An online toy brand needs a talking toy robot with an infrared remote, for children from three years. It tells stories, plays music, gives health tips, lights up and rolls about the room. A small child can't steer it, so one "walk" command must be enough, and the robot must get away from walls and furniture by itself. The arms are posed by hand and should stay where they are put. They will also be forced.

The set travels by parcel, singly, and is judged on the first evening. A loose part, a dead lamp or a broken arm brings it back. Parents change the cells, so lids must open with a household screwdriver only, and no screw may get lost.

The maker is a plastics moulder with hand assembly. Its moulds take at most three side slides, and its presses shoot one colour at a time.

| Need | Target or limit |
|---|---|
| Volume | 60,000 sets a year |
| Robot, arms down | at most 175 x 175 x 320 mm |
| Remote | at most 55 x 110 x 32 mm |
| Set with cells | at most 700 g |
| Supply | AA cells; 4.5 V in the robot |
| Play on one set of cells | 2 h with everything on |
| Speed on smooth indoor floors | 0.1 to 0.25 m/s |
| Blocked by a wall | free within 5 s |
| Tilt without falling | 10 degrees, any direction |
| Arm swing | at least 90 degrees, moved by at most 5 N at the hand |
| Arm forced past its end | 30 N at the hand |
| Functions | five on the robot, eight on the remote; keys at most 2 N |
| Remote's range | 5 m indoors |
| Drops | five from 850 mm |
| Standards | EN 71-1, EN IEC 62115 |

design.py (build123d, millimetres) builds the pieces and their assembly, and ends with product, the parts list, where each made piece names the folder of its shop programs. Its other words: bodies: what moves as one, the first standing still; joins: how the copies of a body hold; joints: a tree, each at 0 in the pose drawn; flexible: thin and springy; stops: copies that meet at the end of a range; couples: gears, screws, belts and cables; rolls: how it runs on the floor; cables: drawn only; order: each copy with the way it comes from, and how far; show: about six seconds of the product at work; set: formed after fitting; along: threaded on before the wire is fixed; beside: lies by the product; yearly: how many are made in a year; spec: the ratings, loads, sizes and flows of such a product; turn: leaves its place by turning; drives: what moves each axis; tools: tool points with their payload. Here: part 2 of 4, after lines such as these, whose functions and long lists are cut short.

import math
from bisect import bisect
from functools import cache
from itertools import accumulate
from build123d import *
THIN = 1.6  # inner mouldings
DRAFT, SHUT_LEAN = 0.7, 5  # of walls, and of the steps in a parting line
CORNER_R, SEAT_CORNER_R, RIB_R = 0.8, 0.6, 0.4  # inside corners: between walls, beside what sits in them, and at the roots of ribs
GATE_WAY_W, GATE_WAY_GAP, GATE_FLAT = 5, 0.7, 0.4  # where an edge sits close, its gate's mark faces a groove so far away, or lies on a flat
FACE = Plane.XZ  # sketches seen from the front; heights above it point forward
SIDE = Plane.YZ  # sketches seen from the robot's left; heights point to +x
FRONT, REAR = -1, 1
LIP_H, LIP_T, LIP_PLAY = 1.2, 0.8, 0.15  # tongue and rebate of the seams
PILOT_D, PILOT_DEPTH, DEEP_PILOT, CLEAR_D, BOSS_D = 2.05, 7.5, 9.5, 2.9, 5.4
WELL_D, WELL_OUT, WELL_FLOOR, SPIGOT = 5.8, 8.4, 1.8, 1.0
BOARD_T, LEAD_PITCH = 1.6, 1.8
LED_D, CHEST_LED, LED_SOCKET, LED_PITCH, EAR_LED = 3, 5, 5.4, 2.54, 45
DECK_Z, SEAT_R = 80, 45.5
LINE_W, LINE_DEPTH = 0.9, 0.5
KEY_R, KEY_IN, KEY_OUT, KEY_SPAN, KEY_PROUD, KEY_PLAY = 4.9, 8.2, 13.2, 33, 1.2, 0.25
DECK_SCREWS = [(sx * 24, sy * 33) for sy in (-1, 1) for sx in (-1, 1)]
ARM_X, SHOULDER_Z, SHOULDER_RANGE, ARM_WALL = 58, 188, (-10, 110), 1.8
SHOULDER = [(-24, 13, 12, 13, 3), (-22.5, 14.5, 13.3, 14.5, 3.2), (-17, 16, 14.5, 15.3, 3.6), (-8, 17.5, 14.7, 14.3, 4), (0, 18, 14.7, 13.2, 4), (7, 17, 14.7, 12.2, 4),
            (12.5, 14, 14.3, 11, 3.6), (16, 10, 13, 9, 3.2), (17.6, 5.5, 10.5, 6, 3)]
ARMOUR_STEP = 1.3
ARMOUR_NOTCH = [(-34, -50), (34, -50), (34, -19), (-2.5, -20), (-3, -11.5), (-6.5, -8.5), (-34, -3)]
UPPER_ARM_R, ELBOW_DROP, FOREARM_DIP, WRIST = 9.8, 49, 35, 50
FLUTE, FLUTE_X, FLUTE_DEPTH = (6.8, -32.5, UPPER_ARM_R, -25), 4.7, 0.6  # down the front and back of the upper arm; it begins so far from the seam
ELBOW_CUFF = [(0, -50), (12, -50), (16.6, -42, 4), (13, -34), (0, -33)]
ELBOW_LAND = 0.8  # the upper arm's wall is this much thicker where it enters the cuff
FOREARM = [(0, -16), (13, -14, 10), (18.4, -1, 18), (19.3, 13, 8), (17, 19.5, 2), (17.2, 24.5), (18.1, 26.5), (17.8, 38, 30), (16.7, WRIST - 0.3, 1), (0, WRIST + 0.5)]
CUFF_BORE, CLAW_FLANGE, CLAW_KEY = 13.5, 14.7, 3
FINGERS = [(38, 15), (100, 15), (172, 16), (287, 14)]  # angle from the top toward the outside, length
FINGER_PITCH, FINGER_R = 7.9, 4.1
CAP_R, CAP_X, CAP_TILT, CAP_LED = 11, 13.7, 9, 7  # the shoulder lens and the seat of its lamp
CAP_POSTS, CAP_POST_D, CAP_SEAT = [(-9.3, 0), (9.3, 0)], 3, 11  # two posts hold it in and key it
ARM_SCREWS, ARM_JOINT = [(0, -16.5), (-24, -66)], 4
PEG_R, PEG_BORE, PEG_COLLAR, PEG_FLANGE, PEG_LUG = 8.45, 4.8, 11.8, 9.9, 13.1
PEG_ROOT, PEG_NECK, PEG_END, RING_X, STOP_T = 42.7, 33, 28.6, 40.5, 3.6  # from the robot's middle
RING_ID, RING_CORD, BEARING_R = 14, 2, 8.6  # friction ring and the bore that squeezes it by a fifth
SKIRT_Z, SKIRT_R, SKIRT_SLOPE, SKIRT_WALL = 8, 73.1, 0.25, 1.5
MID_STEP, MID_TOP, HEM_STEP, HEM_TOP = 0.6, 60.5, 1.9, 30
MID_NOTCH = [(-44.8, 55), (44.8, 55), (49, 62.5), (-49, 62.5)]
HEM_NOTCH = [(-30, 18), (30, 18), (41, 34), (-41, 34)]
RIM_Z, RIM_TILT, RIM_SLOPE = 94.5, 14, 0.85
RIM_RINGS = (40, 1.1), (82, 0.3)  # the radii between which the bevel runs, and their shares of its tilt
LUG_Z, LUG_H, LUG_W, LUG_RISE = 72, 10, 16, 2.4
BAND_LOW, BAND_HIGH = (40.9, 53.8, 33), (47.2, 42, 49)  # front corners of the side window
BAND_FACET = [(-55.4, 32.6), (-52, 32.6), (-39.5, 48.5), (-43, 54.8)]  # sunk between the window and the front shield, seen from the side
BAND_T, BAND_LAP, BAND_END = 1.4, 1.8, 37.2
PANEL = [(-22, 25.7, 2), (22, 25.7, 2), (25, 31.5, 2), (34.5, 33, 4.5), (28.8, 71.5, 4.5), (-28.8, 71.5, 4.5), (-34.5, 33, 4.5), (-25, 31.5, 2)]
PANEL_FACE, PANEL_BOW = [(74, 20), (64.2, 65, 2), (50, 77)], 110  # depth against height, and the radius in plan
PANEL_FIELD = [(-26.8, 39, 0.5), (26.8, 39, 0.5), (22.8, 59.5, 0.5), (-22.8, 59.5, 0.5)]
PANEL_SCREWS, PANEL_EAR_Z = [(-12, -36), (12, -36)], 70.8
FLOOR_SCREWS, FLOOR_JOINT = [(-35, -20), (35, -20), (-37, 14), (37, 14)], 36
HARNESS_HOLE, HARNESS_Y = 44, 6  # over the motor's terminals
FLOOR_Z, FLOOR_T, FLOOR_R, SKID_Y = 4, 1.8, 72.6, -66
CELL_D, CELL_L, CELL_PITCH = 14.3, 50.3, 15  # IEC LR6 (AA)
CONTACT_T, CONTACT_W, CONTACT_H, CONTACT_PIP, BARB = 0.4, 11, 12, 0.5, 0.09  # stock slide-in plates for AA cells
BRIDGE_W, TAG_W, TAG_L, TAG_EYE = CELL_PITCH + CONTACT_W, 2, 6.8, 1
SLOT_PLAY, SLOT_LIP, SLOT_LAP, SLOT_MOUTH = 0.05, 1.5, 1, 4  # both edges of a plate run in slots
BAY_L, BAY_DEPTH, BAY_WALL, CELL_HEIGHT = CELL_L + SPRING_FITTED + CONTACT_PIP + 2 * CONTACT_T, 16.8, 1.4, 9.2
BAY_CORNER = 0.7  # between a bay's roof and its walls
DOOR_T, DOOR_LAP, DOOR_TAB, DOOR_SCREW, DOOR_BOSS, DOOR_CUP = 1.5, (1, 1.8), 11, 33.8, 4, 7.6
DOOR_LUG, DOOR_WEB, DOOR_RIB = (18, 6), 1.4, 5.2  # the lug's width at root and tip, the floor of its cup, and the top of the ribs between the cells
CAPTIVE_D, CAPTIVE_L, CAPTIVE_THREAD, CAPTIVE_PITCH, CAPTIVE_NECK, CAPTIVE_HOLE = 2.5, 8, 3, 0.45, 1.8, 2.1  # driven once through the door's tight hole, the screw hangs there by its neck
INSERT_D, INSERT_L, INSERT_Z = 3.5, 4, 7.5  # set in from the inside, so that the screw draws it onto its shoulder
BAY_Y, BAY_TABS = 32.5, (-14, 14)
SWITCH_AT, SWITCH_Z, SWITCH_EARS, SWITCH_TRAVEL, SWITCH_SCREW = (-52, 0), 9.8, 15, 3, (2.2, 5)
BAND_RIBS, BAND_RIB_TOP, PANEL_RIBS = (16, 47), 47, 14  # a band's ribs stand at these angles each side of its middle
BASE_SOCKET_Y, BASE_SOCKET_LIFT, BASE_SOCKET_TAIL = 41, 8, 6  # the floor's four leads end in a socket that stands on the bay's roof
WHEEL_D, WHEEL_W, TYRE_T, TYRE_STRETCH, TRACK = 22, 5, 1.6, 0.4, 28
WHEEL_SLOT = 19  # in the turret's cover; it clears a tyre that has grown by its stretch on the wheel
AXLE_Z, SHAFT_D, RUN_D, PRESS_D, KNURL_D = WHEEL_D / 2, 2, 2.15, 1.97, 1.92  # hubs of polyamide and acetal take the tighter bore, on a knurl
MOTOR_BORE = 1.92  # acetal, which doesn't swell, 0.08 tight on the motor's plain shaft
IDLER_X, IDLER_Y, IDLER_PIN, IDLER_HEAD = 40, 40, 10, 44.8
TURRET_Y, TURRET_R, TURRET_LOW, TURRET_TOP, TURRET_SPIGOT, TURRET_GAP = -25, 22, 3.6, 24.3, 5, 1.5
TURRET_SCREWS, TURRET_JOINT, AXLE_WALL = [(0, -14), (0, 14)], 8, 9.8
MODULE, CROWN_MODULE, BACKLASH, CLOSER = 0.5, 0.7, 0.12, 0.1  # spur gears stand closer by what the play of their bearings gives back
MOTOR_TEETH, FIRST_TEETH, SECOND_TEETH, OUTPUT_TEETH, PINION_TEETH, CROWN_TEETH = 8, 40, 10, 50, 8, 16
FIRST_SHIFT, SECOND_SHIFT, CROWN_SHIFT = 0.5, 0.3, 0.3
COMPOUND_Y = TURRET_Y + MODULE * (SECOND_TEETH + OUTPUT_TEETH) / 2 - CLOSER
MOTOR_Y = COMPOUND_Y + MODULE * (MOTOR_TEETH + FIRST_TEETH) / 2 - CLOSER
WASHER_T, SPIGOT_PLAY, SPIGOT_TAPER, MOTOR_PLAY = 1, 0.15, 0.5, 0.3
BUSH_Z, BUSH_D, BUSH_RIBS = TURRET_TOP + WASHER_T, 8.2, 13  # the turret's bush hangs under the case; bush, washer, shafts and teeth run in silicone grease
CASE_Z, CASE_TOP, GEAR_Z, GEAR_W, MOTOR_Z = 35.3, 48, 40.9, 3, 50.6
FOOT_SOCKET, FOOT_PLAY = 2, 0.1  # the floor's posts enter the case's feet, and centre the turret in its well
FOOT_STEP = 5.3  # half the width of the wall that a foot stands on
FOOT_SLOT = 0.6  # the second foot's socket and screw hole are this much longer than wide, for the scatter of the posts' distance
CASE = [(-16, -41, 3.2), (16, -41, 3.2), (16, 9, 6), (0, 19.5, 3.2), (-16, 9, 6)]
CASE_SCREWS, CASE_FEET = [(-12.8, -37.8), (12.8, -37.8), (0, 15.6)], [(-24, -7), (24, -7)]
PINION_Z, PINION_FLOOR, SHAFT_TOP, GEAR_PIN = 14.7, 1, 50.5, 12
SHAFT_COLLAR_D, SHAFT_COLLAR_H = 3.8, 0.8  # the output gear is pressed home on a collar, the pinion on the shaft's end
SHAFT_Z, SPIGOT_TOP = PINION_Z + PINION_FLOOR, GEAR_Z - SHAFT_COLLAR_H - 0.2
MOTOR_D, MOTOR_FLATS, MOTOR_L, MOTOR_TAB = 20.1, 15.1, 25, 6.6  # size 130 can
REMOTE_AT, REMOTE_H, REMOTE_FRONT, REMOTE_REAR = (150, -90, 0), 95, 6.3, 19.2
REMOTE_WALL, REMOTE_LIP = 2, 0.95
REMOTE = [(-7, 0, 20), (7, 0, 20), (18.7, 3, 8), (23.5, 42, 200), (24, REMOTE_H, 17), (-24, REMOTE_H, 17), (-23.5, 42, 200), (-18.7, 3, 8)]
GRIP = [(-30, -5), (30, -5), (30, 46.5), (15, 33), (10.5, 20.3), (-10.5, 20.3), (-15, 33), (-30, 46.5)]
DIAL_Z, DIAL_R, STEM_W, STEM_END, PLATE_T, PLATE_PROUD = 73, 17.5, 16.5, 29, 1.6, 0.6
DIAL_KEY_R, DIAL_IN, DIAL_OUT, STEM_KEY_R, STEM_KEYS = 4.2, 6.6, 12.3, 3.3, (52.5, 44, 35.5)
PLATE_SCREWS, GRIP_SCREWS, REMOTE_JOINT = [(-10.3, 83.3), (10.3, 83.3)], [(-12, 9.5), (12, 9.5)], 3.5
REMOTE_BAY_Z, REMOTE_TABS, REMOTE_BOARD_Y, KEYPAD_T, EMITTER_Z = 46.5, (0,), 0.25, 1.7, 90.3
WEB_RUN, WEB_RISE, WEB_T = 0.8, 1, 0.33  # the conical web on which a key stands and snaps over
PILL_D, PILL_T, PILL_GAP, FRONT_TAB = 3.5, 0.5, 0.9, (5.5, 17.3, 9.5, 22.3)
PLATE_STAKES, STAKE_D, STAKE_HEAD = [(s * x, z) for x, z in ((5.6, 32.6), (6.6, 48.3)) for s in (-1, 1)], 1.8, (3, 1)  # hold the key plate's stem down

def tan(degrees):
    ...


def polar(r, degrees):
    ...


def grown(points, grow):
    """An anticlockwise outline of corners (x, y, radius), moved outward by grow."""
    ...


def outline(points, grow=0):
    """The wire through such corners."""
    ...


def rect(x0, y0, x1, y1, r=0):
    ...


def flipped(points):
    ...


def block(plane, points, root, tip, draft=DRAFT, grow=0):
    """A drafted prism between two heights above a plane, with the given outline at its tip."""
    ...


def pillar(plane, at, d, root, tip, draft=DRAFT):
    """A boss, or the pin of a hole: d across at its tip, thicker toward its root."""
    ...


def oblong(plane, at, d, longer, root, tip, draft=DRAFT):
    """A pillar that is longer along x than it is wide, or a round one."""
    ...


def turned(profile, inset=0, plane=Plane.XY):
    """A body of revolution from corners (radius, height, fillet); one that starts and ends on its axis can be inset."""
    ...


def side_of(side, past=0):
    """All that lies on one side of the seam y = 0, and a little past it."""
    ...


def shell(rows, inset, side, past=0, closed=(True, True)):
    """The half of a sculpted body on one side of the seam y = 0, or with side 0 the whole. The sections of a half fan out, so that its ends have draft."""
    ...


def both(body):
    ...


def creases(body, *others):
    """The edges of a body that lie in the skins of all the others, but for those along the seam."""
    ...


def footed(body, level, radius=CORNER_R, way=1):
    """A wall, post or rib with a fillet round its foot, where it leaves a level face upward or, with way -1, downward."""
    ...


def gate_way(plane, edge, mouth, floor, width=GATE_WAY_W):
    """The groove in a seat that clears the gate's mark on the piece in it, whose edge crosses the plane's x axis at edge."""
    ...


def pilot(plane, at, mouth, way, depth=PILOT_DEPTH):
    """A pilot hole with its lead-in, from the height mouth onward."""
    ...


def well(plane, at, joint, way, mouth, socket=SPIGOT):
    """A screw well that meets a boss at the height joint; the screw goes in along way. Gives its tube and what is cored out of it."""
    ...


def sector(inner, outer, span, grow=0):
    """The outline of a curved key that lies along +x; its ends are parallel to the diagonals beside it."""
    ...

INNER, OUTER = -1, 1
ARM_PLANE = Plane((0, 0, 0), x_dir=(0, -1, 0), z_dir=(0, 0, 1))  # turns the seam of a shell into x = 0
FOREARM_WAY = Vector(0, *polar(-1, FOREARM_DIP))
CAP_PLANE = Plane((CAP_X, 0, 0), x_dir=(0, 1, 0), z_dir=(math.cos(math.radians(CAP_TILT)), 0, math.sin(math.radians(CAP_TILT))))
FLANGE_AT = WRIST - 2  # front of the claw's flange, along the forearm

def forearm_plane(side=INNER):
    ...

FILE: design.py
def arm_form(inset, side, past=0):
    """Shoulder, upper arm, elbow and forearm of one half, inset from the skin."""
    seam, upright = ARM_PLANE * side_of(side, past), Plane((0, 0, 0), x_dir=(-side, 0, 0))
    form = ARM_PLANE * shell(SHOULDER, inset, side, past)
    scoops = [block(FACE, ARMOUR_NOTCH, 20 * way, 8 * way, 30, inset - 4) for way in (-1, 1)]
    form -= [scoop - ARM_PLANE * shell(SHOULDER, inset + ARMOUR_STEP, side, past + 1) for scoop in scoops]
    upper = [(0, -45), (UPPER_ARM_R - inset, -45), (UPPER_ARM_R - inset, -19), (0, -19)]
    if inset:
        upper[1:2] = [(UPPER_ARM_R - inset - ELBOW_LAND, -45), (UPPER_ARM_R - inset - ELBOW_LAND, -31), (UPPER_ARM_R - inset, -26)]
    forearm = FOREARM if not inset else [*FOREARM[:-2], (FOREARM[-2][0], FLANGE_AT + inset), (0, FLANGE_AT + inset + (ARM_WALL - inset) * 0.5)]
    form += [turned(upper, 0, upright) & seam, turned(ELBOW_CUFF, inset, upright) & seam, turned(forearm, inset, forearm_plane(side)) & seam]
    if side == OUTER:
        form += turned([(0, -7), (CAP_R + 3.6, -7), (CAP_R + 2.8, -2), (CAP_R + 2.2, 0), (0, 0)], inset, CAP_PLANE) & block(SIDE, rect(-20, -20, 20, 20), 9, 20, 0)
    return form


def cuff_rib(side):
    """The ring behind the claw's flange."""
    return turned([(12.2, FLANGE_AT - 2.8), (17, FLANGE_AT - 3.1), (17, FLANGE_AT - 1.6), (12.2, FLANGE_AT - 1.8)], plane=forearm_plane(side)) & ARM_PLANE * side_of(side)


def cuff_bore(side, grow=0):
    return pillar(forearm_plane(side), (0, 0), 2 * (CUFF_BORE + grow), FLANGE_AT - 1 + 1.5 * grow, WRIST + 3, 0)


def arm_wells():
    return [well(SIDE, at, ARM_JOINT, 1, -22) for at in ARM_SCREWS]


@cache
def make_left_arm_inner():
    root, neck, end, ring = (x - ARM_X for x in (PEG_ROOT, PEG_NECK, PEG_END, RING_X))
    groove = RING_CORD * 0.7
    peg = [(0, end), (PEG_FLANGE - 0.4, end), (PEG_FLANGE - 0.1, end + 0.3), (PEG_FLANGE, neck), (PEG_R, neck + 0.1), (PEG_R, ring - groove), (RING_ID / 2, ring - groove + 0.05),
           (RING_ID / 2, ring + groove - 0.05), (PEG_R, ring + groove), (PEG_R, root - 0.1), (PEG_COLLAR - 0.2, root + 0.1), (PEG_COLLAR, -12), (0, -12)]
    low, high = SHOULDER_RANGE[1] - 90, 90 + SHOULDER_RANGE[0]  # the lug meets the seam plane at both ends of the swing
    lug = [polar(PEG_FLANGE - 1, low), polar(PEG_LUG, low), polar(PEG_LUG, (low + high) / 2), polar(PEG_LUG, high), polar(PEG_FLANGE - 1, high)]
    posts = [pillar(SIDE, at, CAP_POST_D, -20, CAP_SEAT - 0.15) for at in CAP_POSTS]
    with BuildPart() as arm:
        add(arm_form(0, INNER))
        add(turned(peg, plane=SIDE))
        add(block(SIDE, lug, neck, end, 0.6, -0.05))
        add(arm_form(ARM_WALL, INNER, 1) - [cuff_rib(INNER), *posts, *(tube for tube, _ in arm_wells())], mode=Mode.SUBTRACT)
        add([body & ARM_PLANE * side_of(OUTER) for body in (*posts, *(tube for tube, _ in arm_wells()))])
        add([cut for _, cuts in arm_wells() for cut in cuts], mode=Mode.SUBTRACT)
        add([cuff_bore(INNER), pillar(SIDE, (0, 0), 2 * PEG_BORE, -10, neck), pillar(SIDE, (0, 0), 2 * PEG_BORE, end - 1, neck, 25)], mode=Mode.SUBTRACT)
    return arm.part


@cache
def make_left_arm_outer():
    along = Plane(forearm_plane().origin, x_dir=FOREARM_WAY, z_dir=(1, 0, 0))
    key = block(along, rect(FLANGE_AT - 2.4, 0.3 - CLAW_KEY / 2, FLANGE_AT + 0.5, CLAW_KEY / 2 - 0.3), 18, CUFF_BORE + 0.1)
    with BuildPart() as arm:
        add(arm_form(0, OUTER))
        add([block(SIDE, edge, FLUTE_X, 12, 0) - pillar(Plane.XY, (0, 0), 2 * (UPPER_ARM_R - FLUTE_DEPTH), -40, -20, 0) for edge in (rect(*FLUTE), flipped(rect(*FLUTE)))], mode=Mode.SUBTRACT)
        add(block(SIDE, rect(-2.5, -36, 2.5, -22.5), UPPER_ARM_R - 1.2, UPPER_ARM_R + 0.4, 20))  # strip on the upper arm
        add(turned([(0, 0), (8.5, 0), (7.5, 19.3, 0.8), (0, 19.3)], plane=Plane((0, -3, -ELBOW_DROP - 3), z_dir=(1, 0, 0))))  # elbow disc
        add(block(along, rect(24, -3.5, 37, 3.5, 2), 16, 18.9, 15))  # plate on the forearm
        add(arm_form(ARM_WALL, OUTER, 1) - [cuff_rib(OUTER), key, *(pillar(SIDE, at, BOSS_D, 22, ARM_JOINT) for at in ARM_SCREWS)], mode=Mode.SUBTRACT)
        add([pilot(SIDE, at, ARM_JOINT, 1, depth) for at, depth in zip(ARM_SCREWS, (8.5, 11.5))], mode=Mode.SUBTRACT)
        add([cuff_bore(OUTER), pillar(SIDE, (0, 0), 2 * CAP_R - 1.7, 8, 20, 0)], mode=Mode.SUBTRACT)
    return arm.part


def make_right_arm_inner():
    return mirror(make_left_arm_inner(), SIDE)


def make_right_arm_outer():
    return mirror(make_left_arm_outer(), SIDE)


def make_shoulder_lens():
    dome = [(0, -ARM_WALL - 1.3), (CAP_R + 0.6, -ARM_WALL - 1.3), (CAP_R + 0.6, -ARM_WALL), (0, -ARM_WALL)]
    with BuildPart() as lens:
        add(turned([(0, -3), (CAP_R + 1, -3), (CAP_R + 1, 0.7), (5, 1.7, 20), (0, 1.7)], plane=CAP_PLANE) & pillar(SIDE, (0, 0), 2 * CAP_R - 2, 5, 20, 0))
        add(turned(dome, plane=CAP_PLANE))
        add(turned([(0, -6), (CAP_R, -6), (CAP_R, -0.9), (5, 0, 20), (0, 0)], plane=CAP_PLANE) & pillar(SIDE, (0, 0), 2 * CAP_R - 5.2, 5, 20), mode=Mode.SUBTRACT)
        add(pillar(SIDE, (0, 0), LED_SOCKET, CAP_X + 0.7, CAP_LED))
        add([pillar(SIDE, (0, 0), LED_D + 0.2, CAP_LED - 1, CAP_X - 0.2, 0), *(pillar(SIDE, at, CAP_POST_D + 0.3, 9, CAP_SEAT) for at in CAP_POSTS)], mode=Mode.SUBTRACT)
    return lens.part


def claw_form(inset):
    """Palm and fingers along z, from the front of the flange; +x is outward and +y up."""
    palm = turned([(0, -4), (CUFF_BORE - 0.15, -4), (CUFF_BORE - 0.35, 6, 6), (6, 10, 8), (0, 10)], inset)
    for angle, length in FINGERS:
        x, y = polar(1, 90 - angle)
        finger = Plane((FINGER_PITCH * x, FINGER_PITCH * y, 0), z_dir=(-x * tan(2), -y * tan(2), 1))
        palm += turned([(0, 0.5), (FINGER_R + 0.9, 0.5), (FINGER_R, length, FINGER_R - 0.7), (0, length)], inset, finger)
    return palm


def make_left_claw():
    with BuildPart() as claw:
        add(claw_form(0) & Solid.make_cylinder(20, 30))
        Cylinder(CLAW_FLANGE, 1.4, align=(Align.CENTER, Align.CENTER, Align.MAX))
        add(claw_form(THIN), mode=Mode.SUBTRACT)
        with Locations((CUFF_BORE + 2 - 0.1, 0, -0.7)):
            Box(4, CLAW_KEY, 1.4, mode=Mode.SUBTRACT)  # key notch
        add(block(Plane.XY, rect(-CLAW_FLANGE, GATE_FLAT - CLAW_FLANGE, CLAW_FLANGE, -CLAW_FLANGE - 1), -2, 1, 0), mode=Mode.SUBTRACT)
    return claw.part


def make_right_claw():
    return mirror(make_left_claw(), SIDE)


# ================================================================ Skirt

BACKWARD = Plane((0, 0, 0), x_dir=(0, 1, 0))  # puts the seam of a round body at the back


def skirt_r(z, step=0):
    return SKIRT_R - SKIRT_SLOPE * (z - SKIRT_Z) + step


def skirt_cone(step, low=SKIRT_Z, high=100):
    return Solid.make_cone(skirt_r(low, step), skirt_r(high, step), high - low, Plane((0, 0, low), x_dir=(0, 1, 0)))


def rim_z(r):
    return RIM_Z - RIM_SLOPE * (r - SEAT_R)


def rim_bevel():
    """The bevel round the top, which dips toward the front."""
    rings = [Wire([Edge.make_ellipse(r, r / math.cos(math.radians(RIM_TILT)), Plane((0, 0, rim_z(r)), x_dir=(1, 0, 0), z_dir=(0, -tan(RIM_TILT * k), 1)))]) for r, k in RIM_RINGS]
    return Solid.make_loft(rings, ruled=True)


def hip_seat(inset):
    r, z = SEAT_R + 0.2 + inset, DECK_Z - inset
    return turned([(0, z), (r, z, CORNER_R + 0.8 * inset), (r + (110 - z) * tan(1), 110), (0, 110)], plane=BACKWARD)


def skirt_skin():
    """The stepped cone with the seat for the hips."""
    above = turned([(SEAT_R - 2, rim_z(SEAT_R - 2)), (SEAT_R + 20, rim_z(SEAT_R + 20)), (SEAT_R + 20, 110), (SEAT_R - 2, 110)], plane=BACKWARD)
    dip = block(Plane.XY, rect(-66, -66, 66, 6), 73, 110, 0) - rim_bevel() - pillar(Plane.XY, (0, 0), 2 * SEAT_R - 2, 50, 120, 0)
    hem = [(0, SKIRT_Z), (skirt_r(SKIRT_Z, HEM_STEP), SKIRT_Z), (skirt_r(HEM_TOP, HEM_STEP), HEM_TOP), (skirt_r(HEM_TOP + 1.8), HEM_TOP + 1.8), (0, HEM_TOP + 1.8)]
    form = skirt_cone(0) - above - hip_seat(0) - dip
    return form + (skirt_cone(MID_STEP, high=MID_TOP) - block(FACE, MID_NOTCH, 20, 90, 0)) + (turned(hem, plane=BACKWARD) - block(FACE, HEM_NOTCH, 20, 90, 0))


def skirt_room(inset):
    """What lies so far inside the skirt's skin, with fillets under the rim and the hem's step."""
    drop, low = inset * math.hypot(1, RIM_SLOPE), SKIRT_Z - 1
    (inner, near), (outer, far) = RIM_RINGS
    rings = [Wire([Edge.make_spline([(x, y, z + min(y, 0) * tan(RIM_TILT * k)) for x, y in (polar(r, 90 + 10 * i) for i in range(36))], periodic=True, parameters=list(range(37)))])
             for r, z, k in ((outer, 0, 0), (outer, rim_z(outer) - drop, far), (inner, rim_z(inner) - drop, near), (inner, 105, 0))]
    under_rim, hem = Solid.make_loft(rings, ruled=True), skirt_cone(HEM_STEP - 0.1 - inset, low, HEM_TOP - 2)
    room = (skirt_cone(-inset, low) & under_rim) - hip_seat(inset) + (hem - block(FACE, HEM_NOTCH, 20, 90, 0, inset))
    step = [e for e in creases(room, hem) if low < (e @ 0.5).Z and abs(math.hypot((e @ 0.5).X, (e @ 0.5).Y) - skirt_r((e @ 0.5).Z, HEM_STEP - 0.1 - inset)) < 0.01 and e.bounding_box().size.X > 1]
    return room.fillet(CORNER_R, step + creases(room, hip_seat(inset), under_rim))


def band_window():
    """The side window; its ends flare outward."""
    frames = []
    for x in (32, 72):
        (y0, z0), (y1, z1) = ((y + (x - at) / 2, z + way * (x - 32) * tan(0.7)) for (at, y, z), way in ((BAND_LOW, -1), (BAND_HIGH, 1)))
        frames.append(SIDE.offset(x) * outline([(-y0, z0), (y0, z0), (y1, z1), (-y1, z1)]))
    return Solid.make_loft(frames, ruled=True)


def band_facet():
    """The sunk facet beside a window; its front wall stands square to the skin."""
    low, high = (Vector(math.sqrt(skirt_r(z, MID_STEP + 0.4) ** 2 - y**2), y, z) for y, z in (BAND_FACET[0], BAND_FACET[-1]))
    return block(SIDE, BAND_FACET, 30, 60, 0).split(Plane(low, z_dir=(high - low).cross(Vector(1, -1, 0)))) - skirt_cone(MID_STEP - LINE_DEPTH)


def skirt_lugs(inset):
    return both(block(SIDE, rect(-LUG_W / 2, LUG_Z - LUG_H / 2, LUG_W / 2, LUG_Z + LUG_H / 2, 1), 53, 62, 12, -1 - inset) & skirt_cone(LUG_RISE - inset) - skirt_cone(-0.8))


def make_skirt():
    post = [(0, FLOOR_JOINT), (BOSS_D / 2, FLOOR_JOINT), (BOSS_D / 2 + 0.1, FLOOR_JOINT + 7), (3.5, FLOOR_JOINT + 9), (4, DECK_Z - 1), (0, DECK_Z - 1)]
    with BuildPart() as skirt:
        add(skirt_skin())
        add(skirt_lugs(0))
        add(skirt_room(SKIRT_WALL), mode=Mode.SUBTRACT)
        add(gate_way(Plane.XY, SEAT_R, RIM_Z + 1, DECK_Z + 1), mode=Mode.SUBTRACT)
        add(both(band_window()), mode=Mode.SUBTRACT)
        add(both(band_facet()), mode=Mode.SUBTRACT)
        add(block(FACE, PANEL, 45, 80, 0, 0.45), mode=Mode.SUBTRACT)
        with Locations(*FLOOR_SCREWS):
            add(footed(turned(post), DECK_Z - SKIRT_WALL, way=-1))
            add([pillar(Plane.XY, (0, 0), 4.2, DECK_Z + 1, FLOOR_JOINT + 10), pilot(Plane.XY, (0, 0), FLOOR_JOINT, 1, 11)], mode=Mode.SUBTRACT)
        with Locations(*PANEL_SCREWS):
            add(footed(pillar(Plane.XY, (0, 0), BOSS_D, DECK_Z - 1, PANEL_EAR_Z), DECK_Z - SKIRT_WALL, way=-1))
            add(pilot(Plane.XY, (0, 0), PANEL_EAR_Z, 1, 8), mode=Mode.SUBTRACT)
        with Locations(Plane.XY.offset(DECK_Z)):
            with Locations((0, HARNESS_Y)):
                Cylinder(HARNESS_HOLE / 2, 6, mode=Mode.SUBTRACT)
            with Locations(*DECK_SCREWS):
                Cylinder(CLEAR_D / 2, 6, mode=Mode.SUBTRACT)
    return skirt.part


def band_outline(grow):
    (_, y0, z0), (_, y1, z1) = BAND_LOW, BAND_HIGH
    return grown([(1.2 - y0, z0), (y0 - 1.2, z0), (y1 - 1.3, z1), (1.3 - y1, z1)], grow)


def make_side_band():
    with BuildPart() as band:
        add(skirt_cone(-SKIRT_WALL) & block(SIDE, band_outline(BAND_LAP), BAND_END, 75, 0))
        add(skirt_cone(0.4 - SKIRT_WALL) & block(SIDE, band_outline(-0.2), BAND_END, 75, 0))
        add(skirt_cone(-SKIRT_WALL - BAND_T), mode=Mode.SUBTRACT)
    return band.part


def panel_face(inset, rounder=0):
    axis, (_, (y1, z1, knee), (y2, z2)) = PANEL_BOW - PANEL_FACE[0][0], PANEL_FACE
    return turned([(0, 10), (PANEL_BOW + 2.2, 10), (axis + y1, z1, knee + rounder), (axis + y2, z2), (0, z2)], inset, Plane((0, axis, 0), x_dir=(0, 1, 0)))


def panel_form(inset):
    """The panel's skin with a chamfer round its face, or the room behind it with a fillet."""
    sides, face = block(FACE, [(x, z, max(r, inset + 1.4)) for x, z, r in PANEL], 40, 76, 1, -0.25 - inset), panel_face(inset, 2 * inset)
    form = sides & face
    form = form.fillet(CORNER_R, creases(form, sides, face)) if inset else form.chamfer(1.2, None, creases(form, sides, face))
    (y0, z0), (y1, z1, _) = PANEL_FACE[:2]
    field = Plane((0, -y0, z0), x_dir=(1, 0, 0), z_dir=(0, z0 - z1, y0 - y1))
    return form - (block(field, [(x, z - z0, r) for x, z, r in PANEL_FIELD], 2, -8, 30, inset - 3.5) - panel_face(inset + 1.2))


def make_front_panel():
    behind = skirt_cone(-SKIRT_WALL - BAND_T)
    with BuildPart() as panel:
        add(panel_form(0))
        add(skirt_cone(-SKIRT_WALL) & block(FACE, PANEL, 35, 76, 0, 2.2))  # flange
        add([behind, panel_form(THIN)], mode=Mode.SUBTRACT)
        for x, y in PANEL_SCREWS:  # forked ears
            add(block(FACE, rect(x - 3.6, PANEL_EAR_Z - 1.5, x + 3.6, PANEL_EAR_Z - 0.05), 60, -y - 3, 0.55) & panel_face(0.8))
            add(block(Plane.XY, rect(x - CLEAR_D / 2, y - CLEAR_D / 2 - 0.2, x + CLEAR_D / 2, y + 6, 1.4), 60, 75, 0), mode=Mode.SUBTRACT)
    return panel.part


# ================================================================ Floor plate and battery bays (a bay: z = 0 is the door's outer face, the cells lie along y)

FLOOR_BAY, BAY_ROOF = Plane((0, BAY_Y, FLOOR_Z)), FLOOR_Z + BAY_DEPTH + BAY_WALL


def cell_x(count):
    return [(k - (count - 1) / 2) * CELL_PITCH for k in range(count)]


def contact_spots(count):
    """Bridges and ends of a series of cells, each as (x, end of the bay); the first cell's plus is at +y."""
    xs = cell_x(count)
    return [((a + b) / 2, -(-1) ** k) for k, (a, b) in enumerate(zip(xs, xs[1:]))], [(xs[0], 1), (xs[-1], (-1) ** count)]


def bay_outline(count, grow=0):
    return rect(-count * CELL_PITCH / 2 - 0.2 - grow, -BAY_L / 2 - grow, count * CELL_PITCH / 2 + 0.2 + grow, BAY_L / 2 + grow, 0.8 + grow)


def door_outline(count):
    """The plate with the lug round its screw."""
    x, y = count * CELL_PITCH / 2 + 0.2 + DOOR_LAP[0], BAY_L / 2 + DOOR_LAP[1]
    half = [(x, -y, 1.5), (x, y, 1.5), (DOOR_LUG[0] / 2, y, 2.5), (DOOR_LUG[1] / 2, DOOR_SCREW + DOOR_CUP / 2 + 0.2, 2.5)]
    return half + flipped(half)


def contact_holders(count):
    """The pads on a bay's end walls, each with a T-slot for every plate; a plate goes in from the door's side and stops at its slot's end."""
    flat, wall, half, pads = Plane.XY, BAY_L / 2, count * CELL_PITCH / 2 + 1, []
    plates = [(*spot, width) for spots, width in zip(contact_spots(count), (BRIDGE_W, CONTACT_W)) for spot in spots]
    for end in (-1, 1):
        pad = block(flat, rect(-half, end * (wall + 0.7), half, end * (wall - SLOT_LIP)), BAY_DEPTH + 1, SLOT_MOUTH, 0.5)
        for x, width in ((x, width) for x, at, width in plates if at == end):
            pad -= block(flat, rect(x - width / 2 - SLOT_PLAY, end * (wall + 2), x + width / 2 + SLOT_PLAY, end * (wall - CONTACT_T - SLOT_PLAY)), 0, CELL_HEIGHT + CONTACT_H / 2, 0.5)
            pad -= block(flat, rect(x - width / 2 + SLOT_LAP, end * (wall + 2), x + width / 2 - SLOT_LAP, end * (wall - 3)), 0, BAY_DEPTH + 2, 0.5)
        pads += pad.solids()
    return pads


def bay(count, tabs, skin):
    """The walls of a bay for AA cells in a shell of that thickness, and what is cored out of them."""
    flat, screw, edge, boss_top = Plane.XY, (0, DOOR_SCREW), BAY_L / 2 + DOOR_LAP[1] + 0.15, INSERT_Z + INSERT_L
    box, room = block(flat, bay_outline(count, BAY_WALL), 0.5, BAY_DEPTH + BAY_WALL), block(flat, bay_outline(count), -1, BAY_DEPTH)
    box, room = (body.fillet(r, body.edges().group_by(Axis.Z)[-1]) for body, r in ((box, BAY_CORNER + BAY_WALL - 0.2), (room, BAY_CORNER)))
    frame = footed(block(flat, door_outline(count), 0.5, DOOR_T + 1.4, 3, 1.4), skin, SEAT_CORNER_R) + footed(box, DOOR_T + 1.4, SEAT_CORNER_R)
    frame -= [block(flat, rect(x - DOOR_TAB / 2 - 0.3, -edge - 5, x + DOOR_TAB / 2 + 0.3, -edge + 1), 0, skin + 1.7, 0) for x in tabs]
    walls = [frame, pillar(flat, screw, DOOR_CUP + 3, 0.5, DOOR_BOSS + 1.4),
             pillar(flat, screw, 2 * INSERT_D, DOOR_BOSS, boss_top), block(flat, rect(-2, BAY_L / 2 + 0.7, 2, DOOR_SCREW), DOOR_BOSS, boss_top)]
    dividers = [footed(block(flat, rect(x - 0.5, end * (BAY_L / 2 - 2), x + 0.5, -end * BAY_L / 2), BAY_DEPTH + 1, CELL_HEIGHT + 3, 2), BAY_DEPTH, RIB_R, -1) for x, end in contact_spots(count)[0]]
    hollows = [room - dividers - contact_holders(count), block(flat, door_outline(count), -1, DOOR_T, 1, 0.15), gate_way(flat, door_outline(count)[0][0], -1, DOOR_T - 0.3),
               pillar(flat, screw, DOOR_CUP + 0.5, -1, DOOR_BOSS, 2), pillar(flat, screw, CLEAR_D, DOOR_BOSS - 1, INSERT_Z, 2), pillar(flat, screw, INSERT_D, INSERT_Z, boss_top + 1, 0)]
    hollows += [block(flat, rect(x - DOOR_TAB / 2 - 0.3, -edge, x + DOOR_TAB / 2 + 0.3, 1 - BAY_L / 2), -1, skin + 1.7, 0) for x in tabs]
    hollows += [block(flat, rect(x - TAG_W / 2 - 0.15, end * BAY_L / 2, x + TAG_W / 2 + 0.15, end * (BAY_L / 2 - BAY_CORNER - 0.1)), BAY_DEPTH - 1, BAY_DEPTH + 3, 0) for x, end in contact_spots(count)[1]]
    return walls, hollows


def door(count, tabs):
    edge, sill, wall, stop = BAY_L / 2 + DOOR_LAP[1], REMOTE_WALL + 0.2, BAY_L / 2 - 0.1, CELL_HEIGHT - CONTACT_H / 2 - 0.2
    rib = [(wall, 1), (wall, stop), (wall - 2.5, stop), (wall - 7, DOOR_RIB)]  # stiffens the door; its low end shuts the bridge contact into its slots
    with BuildPart() as cover:
        add(block(Plane.XY, door_outline(count), 0, DOOR_T, 0))
        add(pillar(Plane.XY, (0, DOOR_SCREW), DOOR_CUP, 0, DOOR_BOSS, 2))
        add([pillar(Plane.XY, (0, DOOR_SCREW), 5.4, -1, DOOR_BOSS - DOOR_WEB), pillar(Plane.XY, (0, DOOR_SCREW), CAPTIVE_HOLE, 0, 5, 0)], mode=Mode.SUBTRACT)
        for x, _ in contact_spots(count)[0]:
            add(block(SIDE, rib + flipped(rib), x - 1, x + 1, 0) & block(Plane.XY, rect(x - 0.5, -edge, x + 0.5, edge), 1, DOOR_RIB + 0.1))
        for x in tabs:
            hook = [(-edge, 1), (1.4 - edge, 1), (1.4 - edge, sill + 1.2), (-edge - 2.2, sill + 1.2), (-edge - 2.2, sill + 0.3), (-edge - 1.4, sill), (-edge, sill)]
            add(block(SIDE, hook, x - DOOR_TAB / 2, x + DOOR_TAB / 2, 0))
    return cover.part


def make_battery_door():
    return door(3, BAY_TABS)


def socket_holder():
    """Two cheeks in which the base socket stands on a ledge; its leads come in between them."""
    x, y, seat = (PLUG_PITCH * 4 + 1.9) / 2 + 0.05, 2.3, BAY_ROOF + BASE_SOCKET_LIFT
    top = seat + BASE_SOCKET_TAIL + 2
    cheeks = block(Plane.XY, rect(-x - 1.3, -y - 1.3, x + 1.3, y + 1.3, 1), BAY_ROOF - 0.2, top)
    cheeks -= [block(Plane.XY, rect(-x, -y, x, y), top + 1, seat, 0.5), block(Plane.XY, rect(1 - x, -8, x - 1, 8), top + 1, BAY_ROOF - 1, 0.5)]
    return [cheek.translate((0, BASE_SOCKET_Y, 0)) for cheek in cheeks.solids()]


def idler_hood(x, grow):
    """The room of an idler wheel, or with grow the hood over it."""
    r, half = WHEEL_D / 2 + 1 + grow, WHEEL_W / 2 + 0.5 + grow
    arch_ = block(SIDE, [(IDLER_Y - r - 0.3, FLOOR_Z - 1), (IDLER_Y + r + 0.3, FLOOR_Z - 1), (IDLER_Y + r, AXLE_Z + r, r - 0.5), (IDLER_Y - r, AXLE_Z + r, r - 0.5)], x - 8, x + 8, 0)
    hood = arch_ & block(Plane.XY, rect(x - half, 0, x + half, 70), FLOOR_Z + (0.5 if grow else -1), AXLE_Z + r + 1)
    return hood.fillet(CORNER_R + grow, [e for e in hood.edges() if abs(e.center().X - x) > 1 and e.center().Z > FLOOR_Z + 1])


def floor_wells():
    return [well(Plane.XY, at, FLOOR_JOINT, 1, FLOOR_Z) for at in FLOOR_SCREWS]


SWITCH_SCREWS = [(SWITCH_AT[0], SWITCH_AT[1] + way * SWITCH_EARS / 2) for way in (-1, 1)]

def make_floor_plate():
    top, flat = FLOOR_Z + FLOOR_T, Plane.XY
    walls, hollows = bay(3, BAY_TABS, FLOOR_T)
    inner, band_low = -SKIRT_WALL - BAND_T - 0.15, BAND_LOW[2] - BAND_LAP - 0.1
    band_rib = turned([(53, 5), (skirt_r(band_low, -2) + 0.4, 5), (skirt_r(band_low, -2), band_low), (skirt_r(band_low, inner), band_low), (skirt_r(BAND_RIB_TOP, inner), BAND_RIB_TOP), (55, BAND_RIB_TOP)])
    band_rib = footed(band_rib & block(flat, rect(40, -0.5, 75, 0.5), 5, BAND_RIB_TOP, 0.6).rotate(Axis.Z, 90), top, RIB_R)
    panel_rib = turned([(59, 5), (skirt_r(23, inner) + 0.4, 5), (skirt_r(23, inner), 23), (skirt_r(27, inner), 27), (61, 27)])
    with BuildPart() as plate:
        add(turned([(0, FLOOR_Z), (FLOOR_R - 0.5, FLOOR_Z, 0.8), (FLOOR_R, SKIRT_Z), (FLOOR_R - 0.3, SKIRT_Z + 1.3), (FLOOR_R - 1.7, SKIRT_Z + 1.3), (FLOOR_R - 2.1, top, CORNER_R), (0, top)]))
        add(footed(pillar(flat, (0, TURRET_Y), 2 * (TURRET_R + TURRET_GAP) + 3, 5, 14), top))
        add([FLOOR_BAY * body for body in walls])
        add([footed(idler_hood(x, THIN), top) for x in (-IDLER_X, IDLER_X)])
        add([footed(tube, top) for tube, _ in floor_wells()])
        for x, y in CASE_FEET:
            add(footed(pillar(flat, (x, y), BOSS_D, 5, CASE_Z), top))
            gusset = [(y - 8.5, 5), (y + 12.5, 5), (y + 12.5, BAY_ROOF - 2.5), (y + 2, CASE_Z - 5), (y - 2.5, CASE_Z - 5)]  # ties the post to the bay
            add(block(SIDE, gusset, x - 4, x + 4, 0) & block(flat, rect(x, y - 10, x - math.copysign(1, x), y + 14), 5, CASE_Z - 5, 0.5))
        add(footed(block(flat, rect(-10, 9, 10, 10.2), BAY_ROOF - 0.4, CASE_Z), BAY_ROOF, RIB_R))  # carries the gearbox's tail
        add([footed(pillar(flat, at, 4.4, 5, SWITCH_Z), top) for at in SWITCH_SCREWS])
        add(socket_holder())
        add([band_rib.rotate(Axis.Z, middle + way * angle) for middle in (-90, 90) for way in (-1, 1) for angle in BAND_RIBS])
        add([footed(panel_rib & block(flat, rect(x - 0.5, -75, x + 0.5, -50), 5, 27), top, RIB_R) for x in (-PANEL_RIBS, PANEL_RIBS)])
        add(turned([(0, 1), (2.2, 1, 1.5), (3, FLOOR_Z), (0, FLOOR_Z)], plane=Plane((0, SKID_Y, 0))))
        add(pillar(flat, (0, SKID_Y), 2, 7, 2.6, 8), mode=Mode.SUBTRACT)
        add(pillar(flat, (0, TURRET_Y), 2 * (TURRET_R + TURRET_GAP), 15, FLOOR_Z - 1), mode=Mode.SUBTRACT)
        add([FLOOR_BAY * body for body in hollows], mode=Mode.SUBTRACT)
        add([idler_hood(x, 0) for x in (-IDLER_X, IDLER_X)], mode=Mode.SUBTRACT)
        add([pillar(SIDE, (IDLER_Y, AXLE_Z), PRESS_D, x - 6, x + 6, 0) for x in (-IDLER_X, IDLER_X)], mode=Mode.SUBTRACT)
        add([cut for _, cuts in floor_wells() for cut in cuts], mode=Mode.SUBTRACT)
        add([cut for at in CASE_FEET for cut in (pilot(flat, at, CASE_Z, -1), pillar(flat, at, 2.8, FLOOR_Z - 1, CASE_Z - 9))], mode=Mode.SUBTRACT)
        add([pillar(flat, at, 1.7, SWITCH_Z + 1, FLOOR_Z - 1, 0) for at in SWITCH_SCREWS], mode=Mode.SUBTRACT)
        add(block(flat, rect(SWITCH_AT[0] - 2, SWITCH_AT[1] - 3.5, SWITCH_AT[0] + 2, SWITCH_AT[1] + 3.5, 0.5), 3, 7, 0), mode=Mode.SUBTRACT)
    return plate.part


# ================================================================ Drive; case, turret and their covers have their heights above the floor

PRESSURE = math.radians(20)


def tooth_half(teeth, module, shift, r):
    """Half the angle that an involute tooth fills at the radius r."""
    pitch = module * teeth / 2
    roll = math.acos(min(pitch * math.cos(PRESSURE) / r, 1))
    return (module * (math.pi / 2 + 2 * shift * math.tan(PRESSURE)) - BACKLASH / 2) / (2 * pitch) + math.tan(PRESSURE) - PRESSURE - math.tan(roll) + roll


def gear_face(teeth, module, shift):
    """A spur gear with a tooth on +x; small pinions have their tips cut back."""
    pitch = module * teeth / 2
    root, tip = pitch - module * (1.35 - shift), pitch + module * (shift + (0.8 if teeth < 10 else 1))
    foot = max(pitch * math.cos(PRESSURE), root)
    edges = []
    for k in range(teeth):
        at = lambda r, way, step=0: polar(r, 360 * (k + step) / teeth + way * math.degrees(tooth_half(teeth, module, shift, r)))
        for way in (-1, 1):
            edges.append(Edge.make_three_point_arc(at(foot, way), at((foot + tip) / 2, way), at(tip, way)))
            edges += [Edge.make_line(at(root, way), at(foot, way))] if foot > root else []
        edges += [Edge.make_line(at(tip, -1), at(tip, 1)), Edge.make_line(at(root, 1), at(root, -1, 1))]
    return Face(Wire(edges))


def bore(d, low, high, draft=0):
    """A shaft hole with a lead-in at both ends."""
    top = d / 2 + (high - low) * tan(draft)
    return turned([(0, low - 0.1), (d / 2 + 0.3, low - 0.1), (d / 2, low + 0.2), (top, high - 0.2), (top + 0.3, high + 0.1), (0, high + 0.1)])


def pinion(module, teeth, shift, width, collar, hole, floor=-1):
    with BuildPart() as gear:
        extrude(gear_face(teeth, module, shift), width, (0, 0, 1))
        with Locations((0, 0, width)):
            Cylinder(module * (teeth / 2 + shift + 0.9), collar, align=(Align.CENTER, Align.CENTER, Align.MIN))
        add(turned([(0, floor), (hole / 2, floor), (hole / 2, width + collar - 0.3), (hole / 2 + 0.4, width + collar + 0.1), (0, width + collar + 0.1)]), mode=Mode.SUBTRACT)
    return gear.part


PINION_W, PINION_COLLAR = 4, 1.2


def make_motor_pinion():
    return pinion(MODULE, MOTOR_TEETH, FIRST_SHIFT, PINION_W, PINION_COLLAR, MOTOR_BORE)


def make_drive_pinion():
    return pinion(CROWN_MODULE, PINION_TEETH, CROWN_SHIFT, PINION_W, PINION_COLLAR + 0.8, KNURL_D, PINION_FLOOR)


def make_output_gear():
    hub = CASE_TOP - 0.3 - GEAR_Z
    with BuildPart() as gear:
        extrude(gear_face(OUTPUT_TEETH, MODULE, -SECOND_SHIFT), GEAR_W, (0, 0, 1))
        add(pillar(Plane.XY, (0, 0), MODULE * OUTPUT_TEETH - 4.5, GEAR_W + 1, 1.4, 3), mode=Mode.SUBTRACT)
        add(pillar(Plane.XY, (0, 0), 5, 1, hub))
        add(bore(KNURL_D, 0, hub), mode=Mode.SUBTRACT)
    return gear.part


def make_compound_gear():
    with BuildPart() as gear:
        extrude(gear_face(SECOND_TEETH, MODULE, SECOND_SHIFT), PINION_W, (0, 0, 1))
        extrude(Plane.XY.offset(PINION_W) * gear_face(FIRST_TEETH, MODULE, -FIRST_SHIFT), GEAR_W, (0, 0, 1))
        add(pillar(Plane.XY, (0, 0), MODULE * FIRST_TEETH - 4.5, PINION_W + GEAR_W + 1, PINION_W + 1.4, 3), mode=Mode.SUBTRACT)
        add(pillar(Plane.XY, (0, 0), 4.8, PINION_W + 1, PINION_W + GEAR_W + 0.4))
        add(bore(RUN_D, 0, PINION_W + GEAR_W + 0.4), mode=Mode.SUBTRACT)
    return gear.part


CROWN_TIP, CROWN_ROOT, CROWN_FACE = 2.4, 3.8, (5.5, 6.1, 6.8)  # from the pinion's axis; radii of the teeth


def make_crown_gear():
    """Along z, from the axis of its pinion."""
    sections, pitch = [], CROWN_MODULE * PINION_TEETH / 2
    for r in CROWN_FACE:
        rolling = r * PINION_TEETH / CROWN_TEETH
        slope = math.tan(math.acos(pitch * math.cos(PRESSURE) / rolling))
        half = math.pi * r / CROWN_TEETH - rolling * tooth_half(PINION_TEETH, CROWN_MODULE, CROWN_SHIFT, rolling) - BACKLASH / 2
        tip, root = (half + (z - rolling) * slope for z in (CROWN_TIP, CROWN_ROOT + 0.1))
        sections.append(SIDE.offset(r) * outline([(-tip, CROWN_TIP), (tip, CROWN_TIP), (min(root, 0.19 * r), CROWN_ROOT + 0.1), (-min(root, 0.19 * r), CROWN_ROOT + 0.1)]))
    end = AXLE_WALL - 0.9
    with BuildPart() as gear:
        add(turned([(0, CROWN_ROOT), (CROWN_FACE[-1] + 0.2, CROWN_ROOT), (CROWN_FACE[-1] + 0.2, CROWN_ROOT + 1.5), (2.5, CROWN_ROOT + 1.5), (2.4, end), (0, end)]))
        with PolarLocations(0, CROWN_TEETH, 180 / CROWN_TEETH):
            add(Solid.make_loft(sections, ruled=True))
        add(bore(KNURL_D, CROWN_ROOT, end), mode=Mode.SUBTRACT)
    return gear.part


HUB_OUT = 0.7  # a hub stands this far out of its wheel


def make_drive_wheel():
    seat = WHEEL_D / 2 - TYRE_T
    with BuildPart() as wheel:
        add(turned([(0, -HUB_OUT), (2.3, -HUB_OUT), (2.4, WHEEL_W - 1.4), (seat - 1.3, WHEEL_W - 1.4), (seat - 1.2, 0), (seat + 0.8, 0), (seat + 0.8, 1), (seat + 0.05, 1),
                    (seat, WHEEL_W - 0.3), (seat - 0.3, WHEEL_W), (0, WHEEL_W)]))
        add(bore(KNURL_D, -HUB_OUT, WHEEL_W), mode=Mode.SUBTRACT)
    return wheel.part


def make_tyre():
    with BuildPart() as tyre:
        add(turned([(WHEEL_D / 2 - TYRE_T - TYRE_STRETCH, 1), (WHEEL_D / 2, 1, 0.6), (WHEEL_D / 2, WHEEL_W, 0.6), (WHEEL_D / 2 - TYRE_T - TYRE_STRETCH, WHEEL_W)]))
    return tyre.part


def make_idler_wheel():
    r, half = WHEEL_D / 2, WHEEL_W / 2
    side = [(2.3, half + 0.4), (2.5, 0.7), (r - 1.7, 0.7), (r - 1.6, half), (r - 0.1, half, 0.8)]
    with BuildPart() as wheel:
        add(turned([(0, -half - 0.4), *((p[0], -p[1], *p[2:]) for p in side), (r, 0), *reversed(side), (0, half + 0.4)]))
        add(bore(RUN_D, -half - 0.4, half + 0.4), mode=Mode.SUBTRACT)
    return wheel.part


AXLE_L, SHAFT_L, HEAD_D, HEAD_H = TRACK + WHEEL_W, SHAFT_TOP - SHAFT_Z, 3.4, 0.8
GEAR_SEAT = GEAR_Z - SHAFT_Z
SHAFT_COLLAR = [(SHAFT_D / 2, GEAR_SEAT - SHAFT_COLLAR_H), (SHAFT_COLLAR_D / 2, GEAR_SEAT - SHAFT_COLLAR_H), (SHAFT_COLLAR_D / 2, GEAR_SEAT), (SHAFT_D / 2, GEAR_SEAT)]
AXLE_PROFILE, SHAFT_PROFILE = ([(0, 0), (SHAFT_D / 2 - 0.2, 0), (SHAFT_D / 2, 0.3), *collar, (SHAFT_D / 2, length - 0.3), (SHAFT_D / 2 - 0.2, length), (0, length)]
                               for length, collar in ((AXLE_L, []), (SHAFT_L, SHAFT_COLLAR)))
IDLER_PIN_PROFILE = [(0, -HEAD_H), (HEAD_D / 2 - 0.25, -HEAD_H), (HEAD_D / 2, 0.25 - HEAD_H), (HEAD_D / 2, 0), (SHAFT_D / 2, 0), (SHAFT_D / 2, IDLER_PIN - 0.3), (SHAFT_D / 2 - 0.2, IDLER_PIN), (0, IDLER_PIN)]
AXLE_KNURLS = [(0.5, WHEEL_W), (AXLE_L / 2 + CROWN_ROOT + 0.3, AXLE_L / 2 + AXLE_WALL - 1.2), (AXLE_L - WHEEL_W, AXLE_L - 0.5)]  # under both wheels and the crown gear
SHAFT_KNURLS = [(0.5, PINION_W + 0.5), (GEAR_SEAT + 1, CASE_TOP - 2 - SHAFT_Z)]  # under pinion and output gear
IDLER_PIN_KNURLS = [(0.2, THIN)]  # in the hood's outer wall


def make_axle():
    with BuildPart() as axle:
        add(turned(AXLE_PROFILE))
    return axle.part


def make_idler_pin():
    with BuildPart() as pin:
        add(turned(IDLER_PIN_PROFILE))
    return pin.part


def make_turret_shaft():
    with BuildPart() as shaft:
        add(turned(SHAFT_PROFILE))
    return shaft.part


def make_turret():
    roof, pinion_top = TURRET_TOP - 1.5, PINION_Z + PINION_W + PINION_COLLAR + 1
    tip = TURRET_SPIGOT / 2 - (SPIGOT_TOP - TURRET_TOP) * tan(SPIGOT_TAPER)
    with BuildPart() as turret:
        add(turned([(0, pinion_top), (2.5, pinion_top), (2.6, roof), (TURRET_R - 1.75, roof, 0.8), (TURRET_R - 1.5, TURRET_LOW), (TURRET_R, TURRET_LOW), (TURRET_R - 0.25, TURRET_TOP, 1.5),
                    (TURRET_SPIGOT / 2, TURRET_TOP), (tip, SPIGOT_TOP - 0.3), (tip - 0.25, SPIGOT_TOP), (0, SPIGOT_TOP)]))
        for x in (-AXLE_WALL, AXLE_WALL):
            add(block(Plane.XY, rect(x - 0.7, -4.5, x + 0.7, 4.5), roof, AXLE_Z - 1.1))
        add(block(SIDE, rect(-RUN_D / 2, AXLE_Z - 4, RUN_D / 2, AXLE_Z + 1.03, RUN_D / 2 - 0.02), -12, 12, 0), mode=Mode.SUBTRACT)
        with Locations(*TURRET_SCREWS):
            add(pillar(Plane.XY, (0, 0), BOSS_D, roof, TURRET_JOINT))
            add([pilot(Plane.XY, (0, 0), TURRET_JOINT, 1), pillar(Plane.XY, (0, 0), 2.8, TURRET_TOP + 1, TURRET_JOINT + 9)], mode=Mode.SUBTRACT)
        add(bore(RUN_D, pinion_top, SPIGOT_TOP, 0.5), mode=Mode.SUBTRACT)
    return turret.part


def turret_wells():
    return [well(Plane.XY, at, TURRET_JOINT, 1, TURRET_LOW - 1.5) for at in TURRET_SCREWS]


def make_turret_cover():
    with BuildPart() as cover:
        with BuildSketch(Plane.XY.offset(TURRET_LOW)):
            Circle(TURRET_R)
            with GridLocations(TRACK, 1, 2, 1):
                RectangleRounded(WHEEL_W + 1.2, WHEEL_SLOT, 1, mode=Mode.SUBTRACT)
        extrude(amount=-1.5)
        add([block(Plane.XY, rect(x - 0.6, -3, x + 0.6, 3), TURRET_LOW, AXLE_Z - 1.15) for x in (-AXLE_WALL, AXLE_WALL)])  # close the axle's slots
        add([tube for tube, _ in turret_wells()])
        add([cut for _, cuts in turret_wells() for cut in cuts], mode=Mode.SUBTRACT)
    return cover.part


CASE_WALL = 1.5
PIN_Z = CASE_TOP + 1 - GEAR_PIN
COMPOUND_Z = CASE_TOP - 0.6 - GEAR_W - PINION_W


def make_gearbox_case():
    floor, flat, narrow = CASE_Z + CASE_WALL, Plane.XY, (CASE_TOP - CASE_Z) * tan(DRAFT)
    can = MOTOR_D / 2
    cradle = turned([(can - 1.7, floor), (can + 1.4, floor), (can + 1.2, MOTOR_Z + 3), (can + 0.3, MOTOR_Z + 3), (can, MOTOR_Z + 2.5), (can, MOTOR_Z), (can - 1.5, MOTOR_Z)], plane=Plane((0, MOTOR_Y, 0), x_dir=(0, 1, 0)))
    brace = block(FACE, [(-3, BUSH_Z + 1), (3, BUSH_Z + 1), (BUSH_RIBS, CASE_Z), (-BUSH_RIBS, CASE_Z)], -2, 2, 0) & block(flat, rect(-20, -0.5, 20, 0.5), CASE_Z, BUSH_Z)
    with BuildPart() as case:
        add(block(flat, CASE, CASE_TOP, CASE_Z, DRAFT, -narrow))
        add(block(flat, CASE, CASE_TOP + 1, floor, DRAFT, -narrow - CASE_WALL) - [pillar(flat, at, BOSS_D, CASE_Z, CASE_TOP + 2) for at in CASE_SCREWS], mode=Mode.SUBTRACT)
        for (x, y), slot in zip(CASE_FEET, (0, FOOT_SLOT)):
            add(block(flat, rect(x / 1.6, y - 4.8, x * 1.2, y + 4.8), CASE_Z, floor, 0))
            add(oblong(flat, (x, y), WELL_OUT, slot, CASE_Z, CASE_Z - FOOT_SOCKET) - oblong(flat, (x, y), BOSS_D + FOOT_PLAY, slot, CASE_Z - FOOT_SOCKET - 1, CASE_Z, 3))
            slope = block(FACE, [(x / 1.6, floor), (x * 1.19, floor), (x / 1.6, CASE_TOP - 2)][::1 if x > 0 else -1], -y - 6, -y + 6, 0)
            step = block(flat, rect(x / 1.6, y - FOOT_STEP, x * 1.3, y + FOOT_STEP), CASE_TOP, CASE_Z, SHUT_LEAN)
            add(step & block(flat, rect(x / 1.58, y - 8, math.copysign(CASE[1][0], x), y + 8), CASE_Z, CASE_TOP))  # over a foot the wall has its draft the other way
            add([slope & block(flat, rect(x / 1.6, y + way * 3.5, x * 1.2, y + way * 4.6), floor, CASE_TOP) for way in (-1, 1)])  # gussets
            add(oblong(flat, (x, y), CLEAR_D, slot, CASE_Z - 1, floor + 1, 0), mode=Mode.SUBTRACT)
        add([pillar(flat, (0, TURRET_Y), BUSH_D, floor, GEAR_Z - 0.3), pillar(flat, (0, TURRET_Y), BUSH_D, CASE_Z, BUSH_Z)])
        with Locations((0, TURRET_Y)), PolarLocations(0, 2, 0, 180):
            add(brace)
        add(pillar(flat, (0, COMPOUND_Y), 4.8, floor, COMPOUND_Z - 0.1))
        add([cradle & block(flat, rect(way * 5, MOTOR_Y - 4, way * 15, MOTOR_Y + 6.3), floor, MOTOR_Z + 3) for way in (-1, 1)])
        add(bore(TURRET_SPIGOT + SPIGOT_PLAY, BUSH_Z, GEAR_Z - 0.3, -SPIGOT_TAPER).translate((0, TURRET_Y, 0)), mode=Mode.SUBTRACT)
        add(pillar(flat, (0, COMPOUND_Y), SHAFT_D + 0.03, CASE_TOP, PIN_Z, 0), mode=Mode.SUBTRACT)
        add([pilot(flat, at, CASE_TOP, -1, CASE_TOP - floor) for at in CASE_SCREWS], mode=Mode.SUBTRACT)
    return case.part


def motor_tower(grow):
    x, y = MOTOR_D / 2 + 1.5, MOTOR_FLATS / 2 + 0.05
    return block(Plane.XY, rect(-x, MOTOR_Y - y, x, MOTOR_Y + y, 3), CASE_TOP + (0.5 if grow else -1), MOTOR_Z + MOTOR_L + MOTOR_PLAY + grow, 0.6, grow)


def make_gearbox_cover():
    top, flat, inner = CASE_TOP + CASE_WALL, Plane.XY, CASE[1][0] - CASE_WALL - 0.15
    with BuildPart() as cover:
        add(block(flat, CASE, CASE_TOP, top, 0))
        add([motor_tower(1.4), pillar(flat, (0, COMPOUND_Y), 6.6, top, top + 1), pillar(flat, (0, TURRET_Y), RUN_D + 3, top, SHAFT_TOP)])
        add([block(flat, rect(way * inner, -31, way * (inner - 1.1), 4), CASE_TOP, CASE_TOP - 1.2, 0) for way in (-1, 1)])  # lips
        add(motor_tower(0), mode=Mode.SUBTRACT)
        add(block(flat, rect(-8, MOTOR_Y - 3.4, 8, MOTOR_Y + 3.4, 1), MOTOR_Z, MOTOR_Z + MOTOR_L + 5, 0), mode=Mode.SUBTRACT)  # for the terminals
        add([pillar(flat, (0, COMPOUND_Y), SHAFT_D + 0.1, CASE_TOP - 1, CASE_TOP + 1.2, 0), bore(RUN_D, CASE_TOP, SHAFT_TOP).translate((0, TURRET_Y, 0))], mode=Mode.SUBTRACT)
        add([pillar(flat, at, CLEAR_D, CASE_TOP - 1, top + 1, 0) for at in CASE_SCREWS], mode=Mode.SUBTRACT)
    return cover.part


# ================================================================ Remote

REMOTE_BAY = Plane((0, REMOTE_REAR, REMOTE_BAY_Z), x_dir=(-1, 0, 0), z_dir=(0, -1, 0))
DIAL_PLANE = Plane((0, 0, DIAL_Z), x_dir=(1, 0, 0), z_dir=(0, -1, 0))
PLATE_SEAT = REMOTE_FRONT + PLATE_PROUD - PLATE_T
KEYPAD_Y = REMOTE_BOARD_Y + BOARD_T


def remote_form(inset, side, past=0):
    depth, edge = (REMOTE_FRONT, 4.5) if side == FRONT else (REMOTE_REAR, 3.2)
    form = block(FACE, REMOTE, side * past, -side * (depth - inset), 1, -inset - (depth - inset) * tan(1))
    return form.fillet(edge - inset, form.edges().group_by(Axis.Y)[0 if side == FRONT else -1])


def keyhole(grow, low, high):
    """The outline of the key plate: a dial with a stem."""
    stem = rect(-STEM_W / 2, STEM_END, STEM_W / 2, DIAL_Z, STEM_W / 2 - 0.3)
    return pillar(FACE, (0, DIAL_Z), 2 * (DIAL_R + grow), low, high, 0) + block(FACE, stem, low, high, 0, grow)


def remote_keys(grow, low, high):
    arc = Solid.extrude(Plane.XY.offset(low) * sector(DIAL_IN, DIAL_OUT, KEY_SPAN, grow), (0, 0, high - low))
    return [*(DIAL_PLANE * arc.rotate(Axis.Z, a) for a in (0, 90, 180, 270)), pillar(FACE, (0, DIAL_Z), 2 * (DIAL_KEY_R + grow), low, high, 0),
            *(pillar(FACE, (0, z), 2 * (STEM_KEY_R + grow), low, high, 0) for z in STEM_KEYS)]


def emitter_hole(grow=0):
    return pillar(Plane.XY, (0, 0), LED_D + 0.2 + grow, REMOTE_H - 3, REMOTE_H + 2, 0)


def remote_face():
    """The whole front shell with its lip, before it is parted into front and grip."""
    lip = block(FACE, REMOTE, 0, -LIP_H, 0, REMOTE_LIP - REMOTE_WALL) - block(FACE, REMOTE, 1, -2, 0, -REMOTE_WALL)
    return remote_form(0, FRONT) - remote_form(REMOTE_WALL, FRONT) + lip


def make_remote_front():
    under, slot = REMOTE_FRONT - REMOTE_WALL, STEM_KEY_R + WEB_RUN + 0.3
    with BuildPart() as front:
        add(remote_face())
        add(block(FACE, GRIP, -3, 10, 0, 0.05), mode=Mode.SUBTRACT)
        add(both(block(FACE, rect(*FRONT_TAB), under - 1.1, under + 1, 0) - block(FACE, GRIP, under - 0.1, 10, 0, 0.05)))  # tabs that the grip holds down
        add(keyhole(1.5, KEYPAD_Y + KEYPAD_T, PLATE_SEAT))  # ledge for the key plate
        add([keyhole(0.15, PLATE_SEAT, 10), pillar(FACE, (0, DIAL_Z), 2 * DIAL_R - 4, 0, 10, 0), block(FACE, rect(-slot, STEM_KEYS[-1] - slot, slot, DIAL_Z, slot - 0.1), 0, 10, 0)], mode=Mode.SUBTRACT)
        add([pillar(FACE, at, d, 0, 10, 0) for spots, d in ((PLATE_SCREWS, BOSS_D + 0.3), (PLATE_STAKES, STAKE_D + 0.2)) for at in spots], mode=Mode.SUBTRACT)
        add(gate_way(DIAL_PLANE.rotated((0, -90, 0)), DIAL_R - 0.1, REMOTE_FRONT + 1, PLATE_SEAT, 3), mode=Mode.SUBTRACT)
        add([emitter_hole(), block(FACE, rect(-LED_D, EMITTER_Z, LED_D, REMOTE_H), -2, 0, 0)], mode=Mode.SUBTRACT)
    return front.part


def remote_wells():
    return [well(FACE, at, -REMOTE_JOINT, 1, -REMOTE_REAR, REMOTE_JOINT + REMOTE_BOARD_Y) for at in PLATE_SCREWS] + [well(FACE, at, -REMOTE_JOINT, 1, -REMOTE_REAR) for at in GRIP_SCREWS]
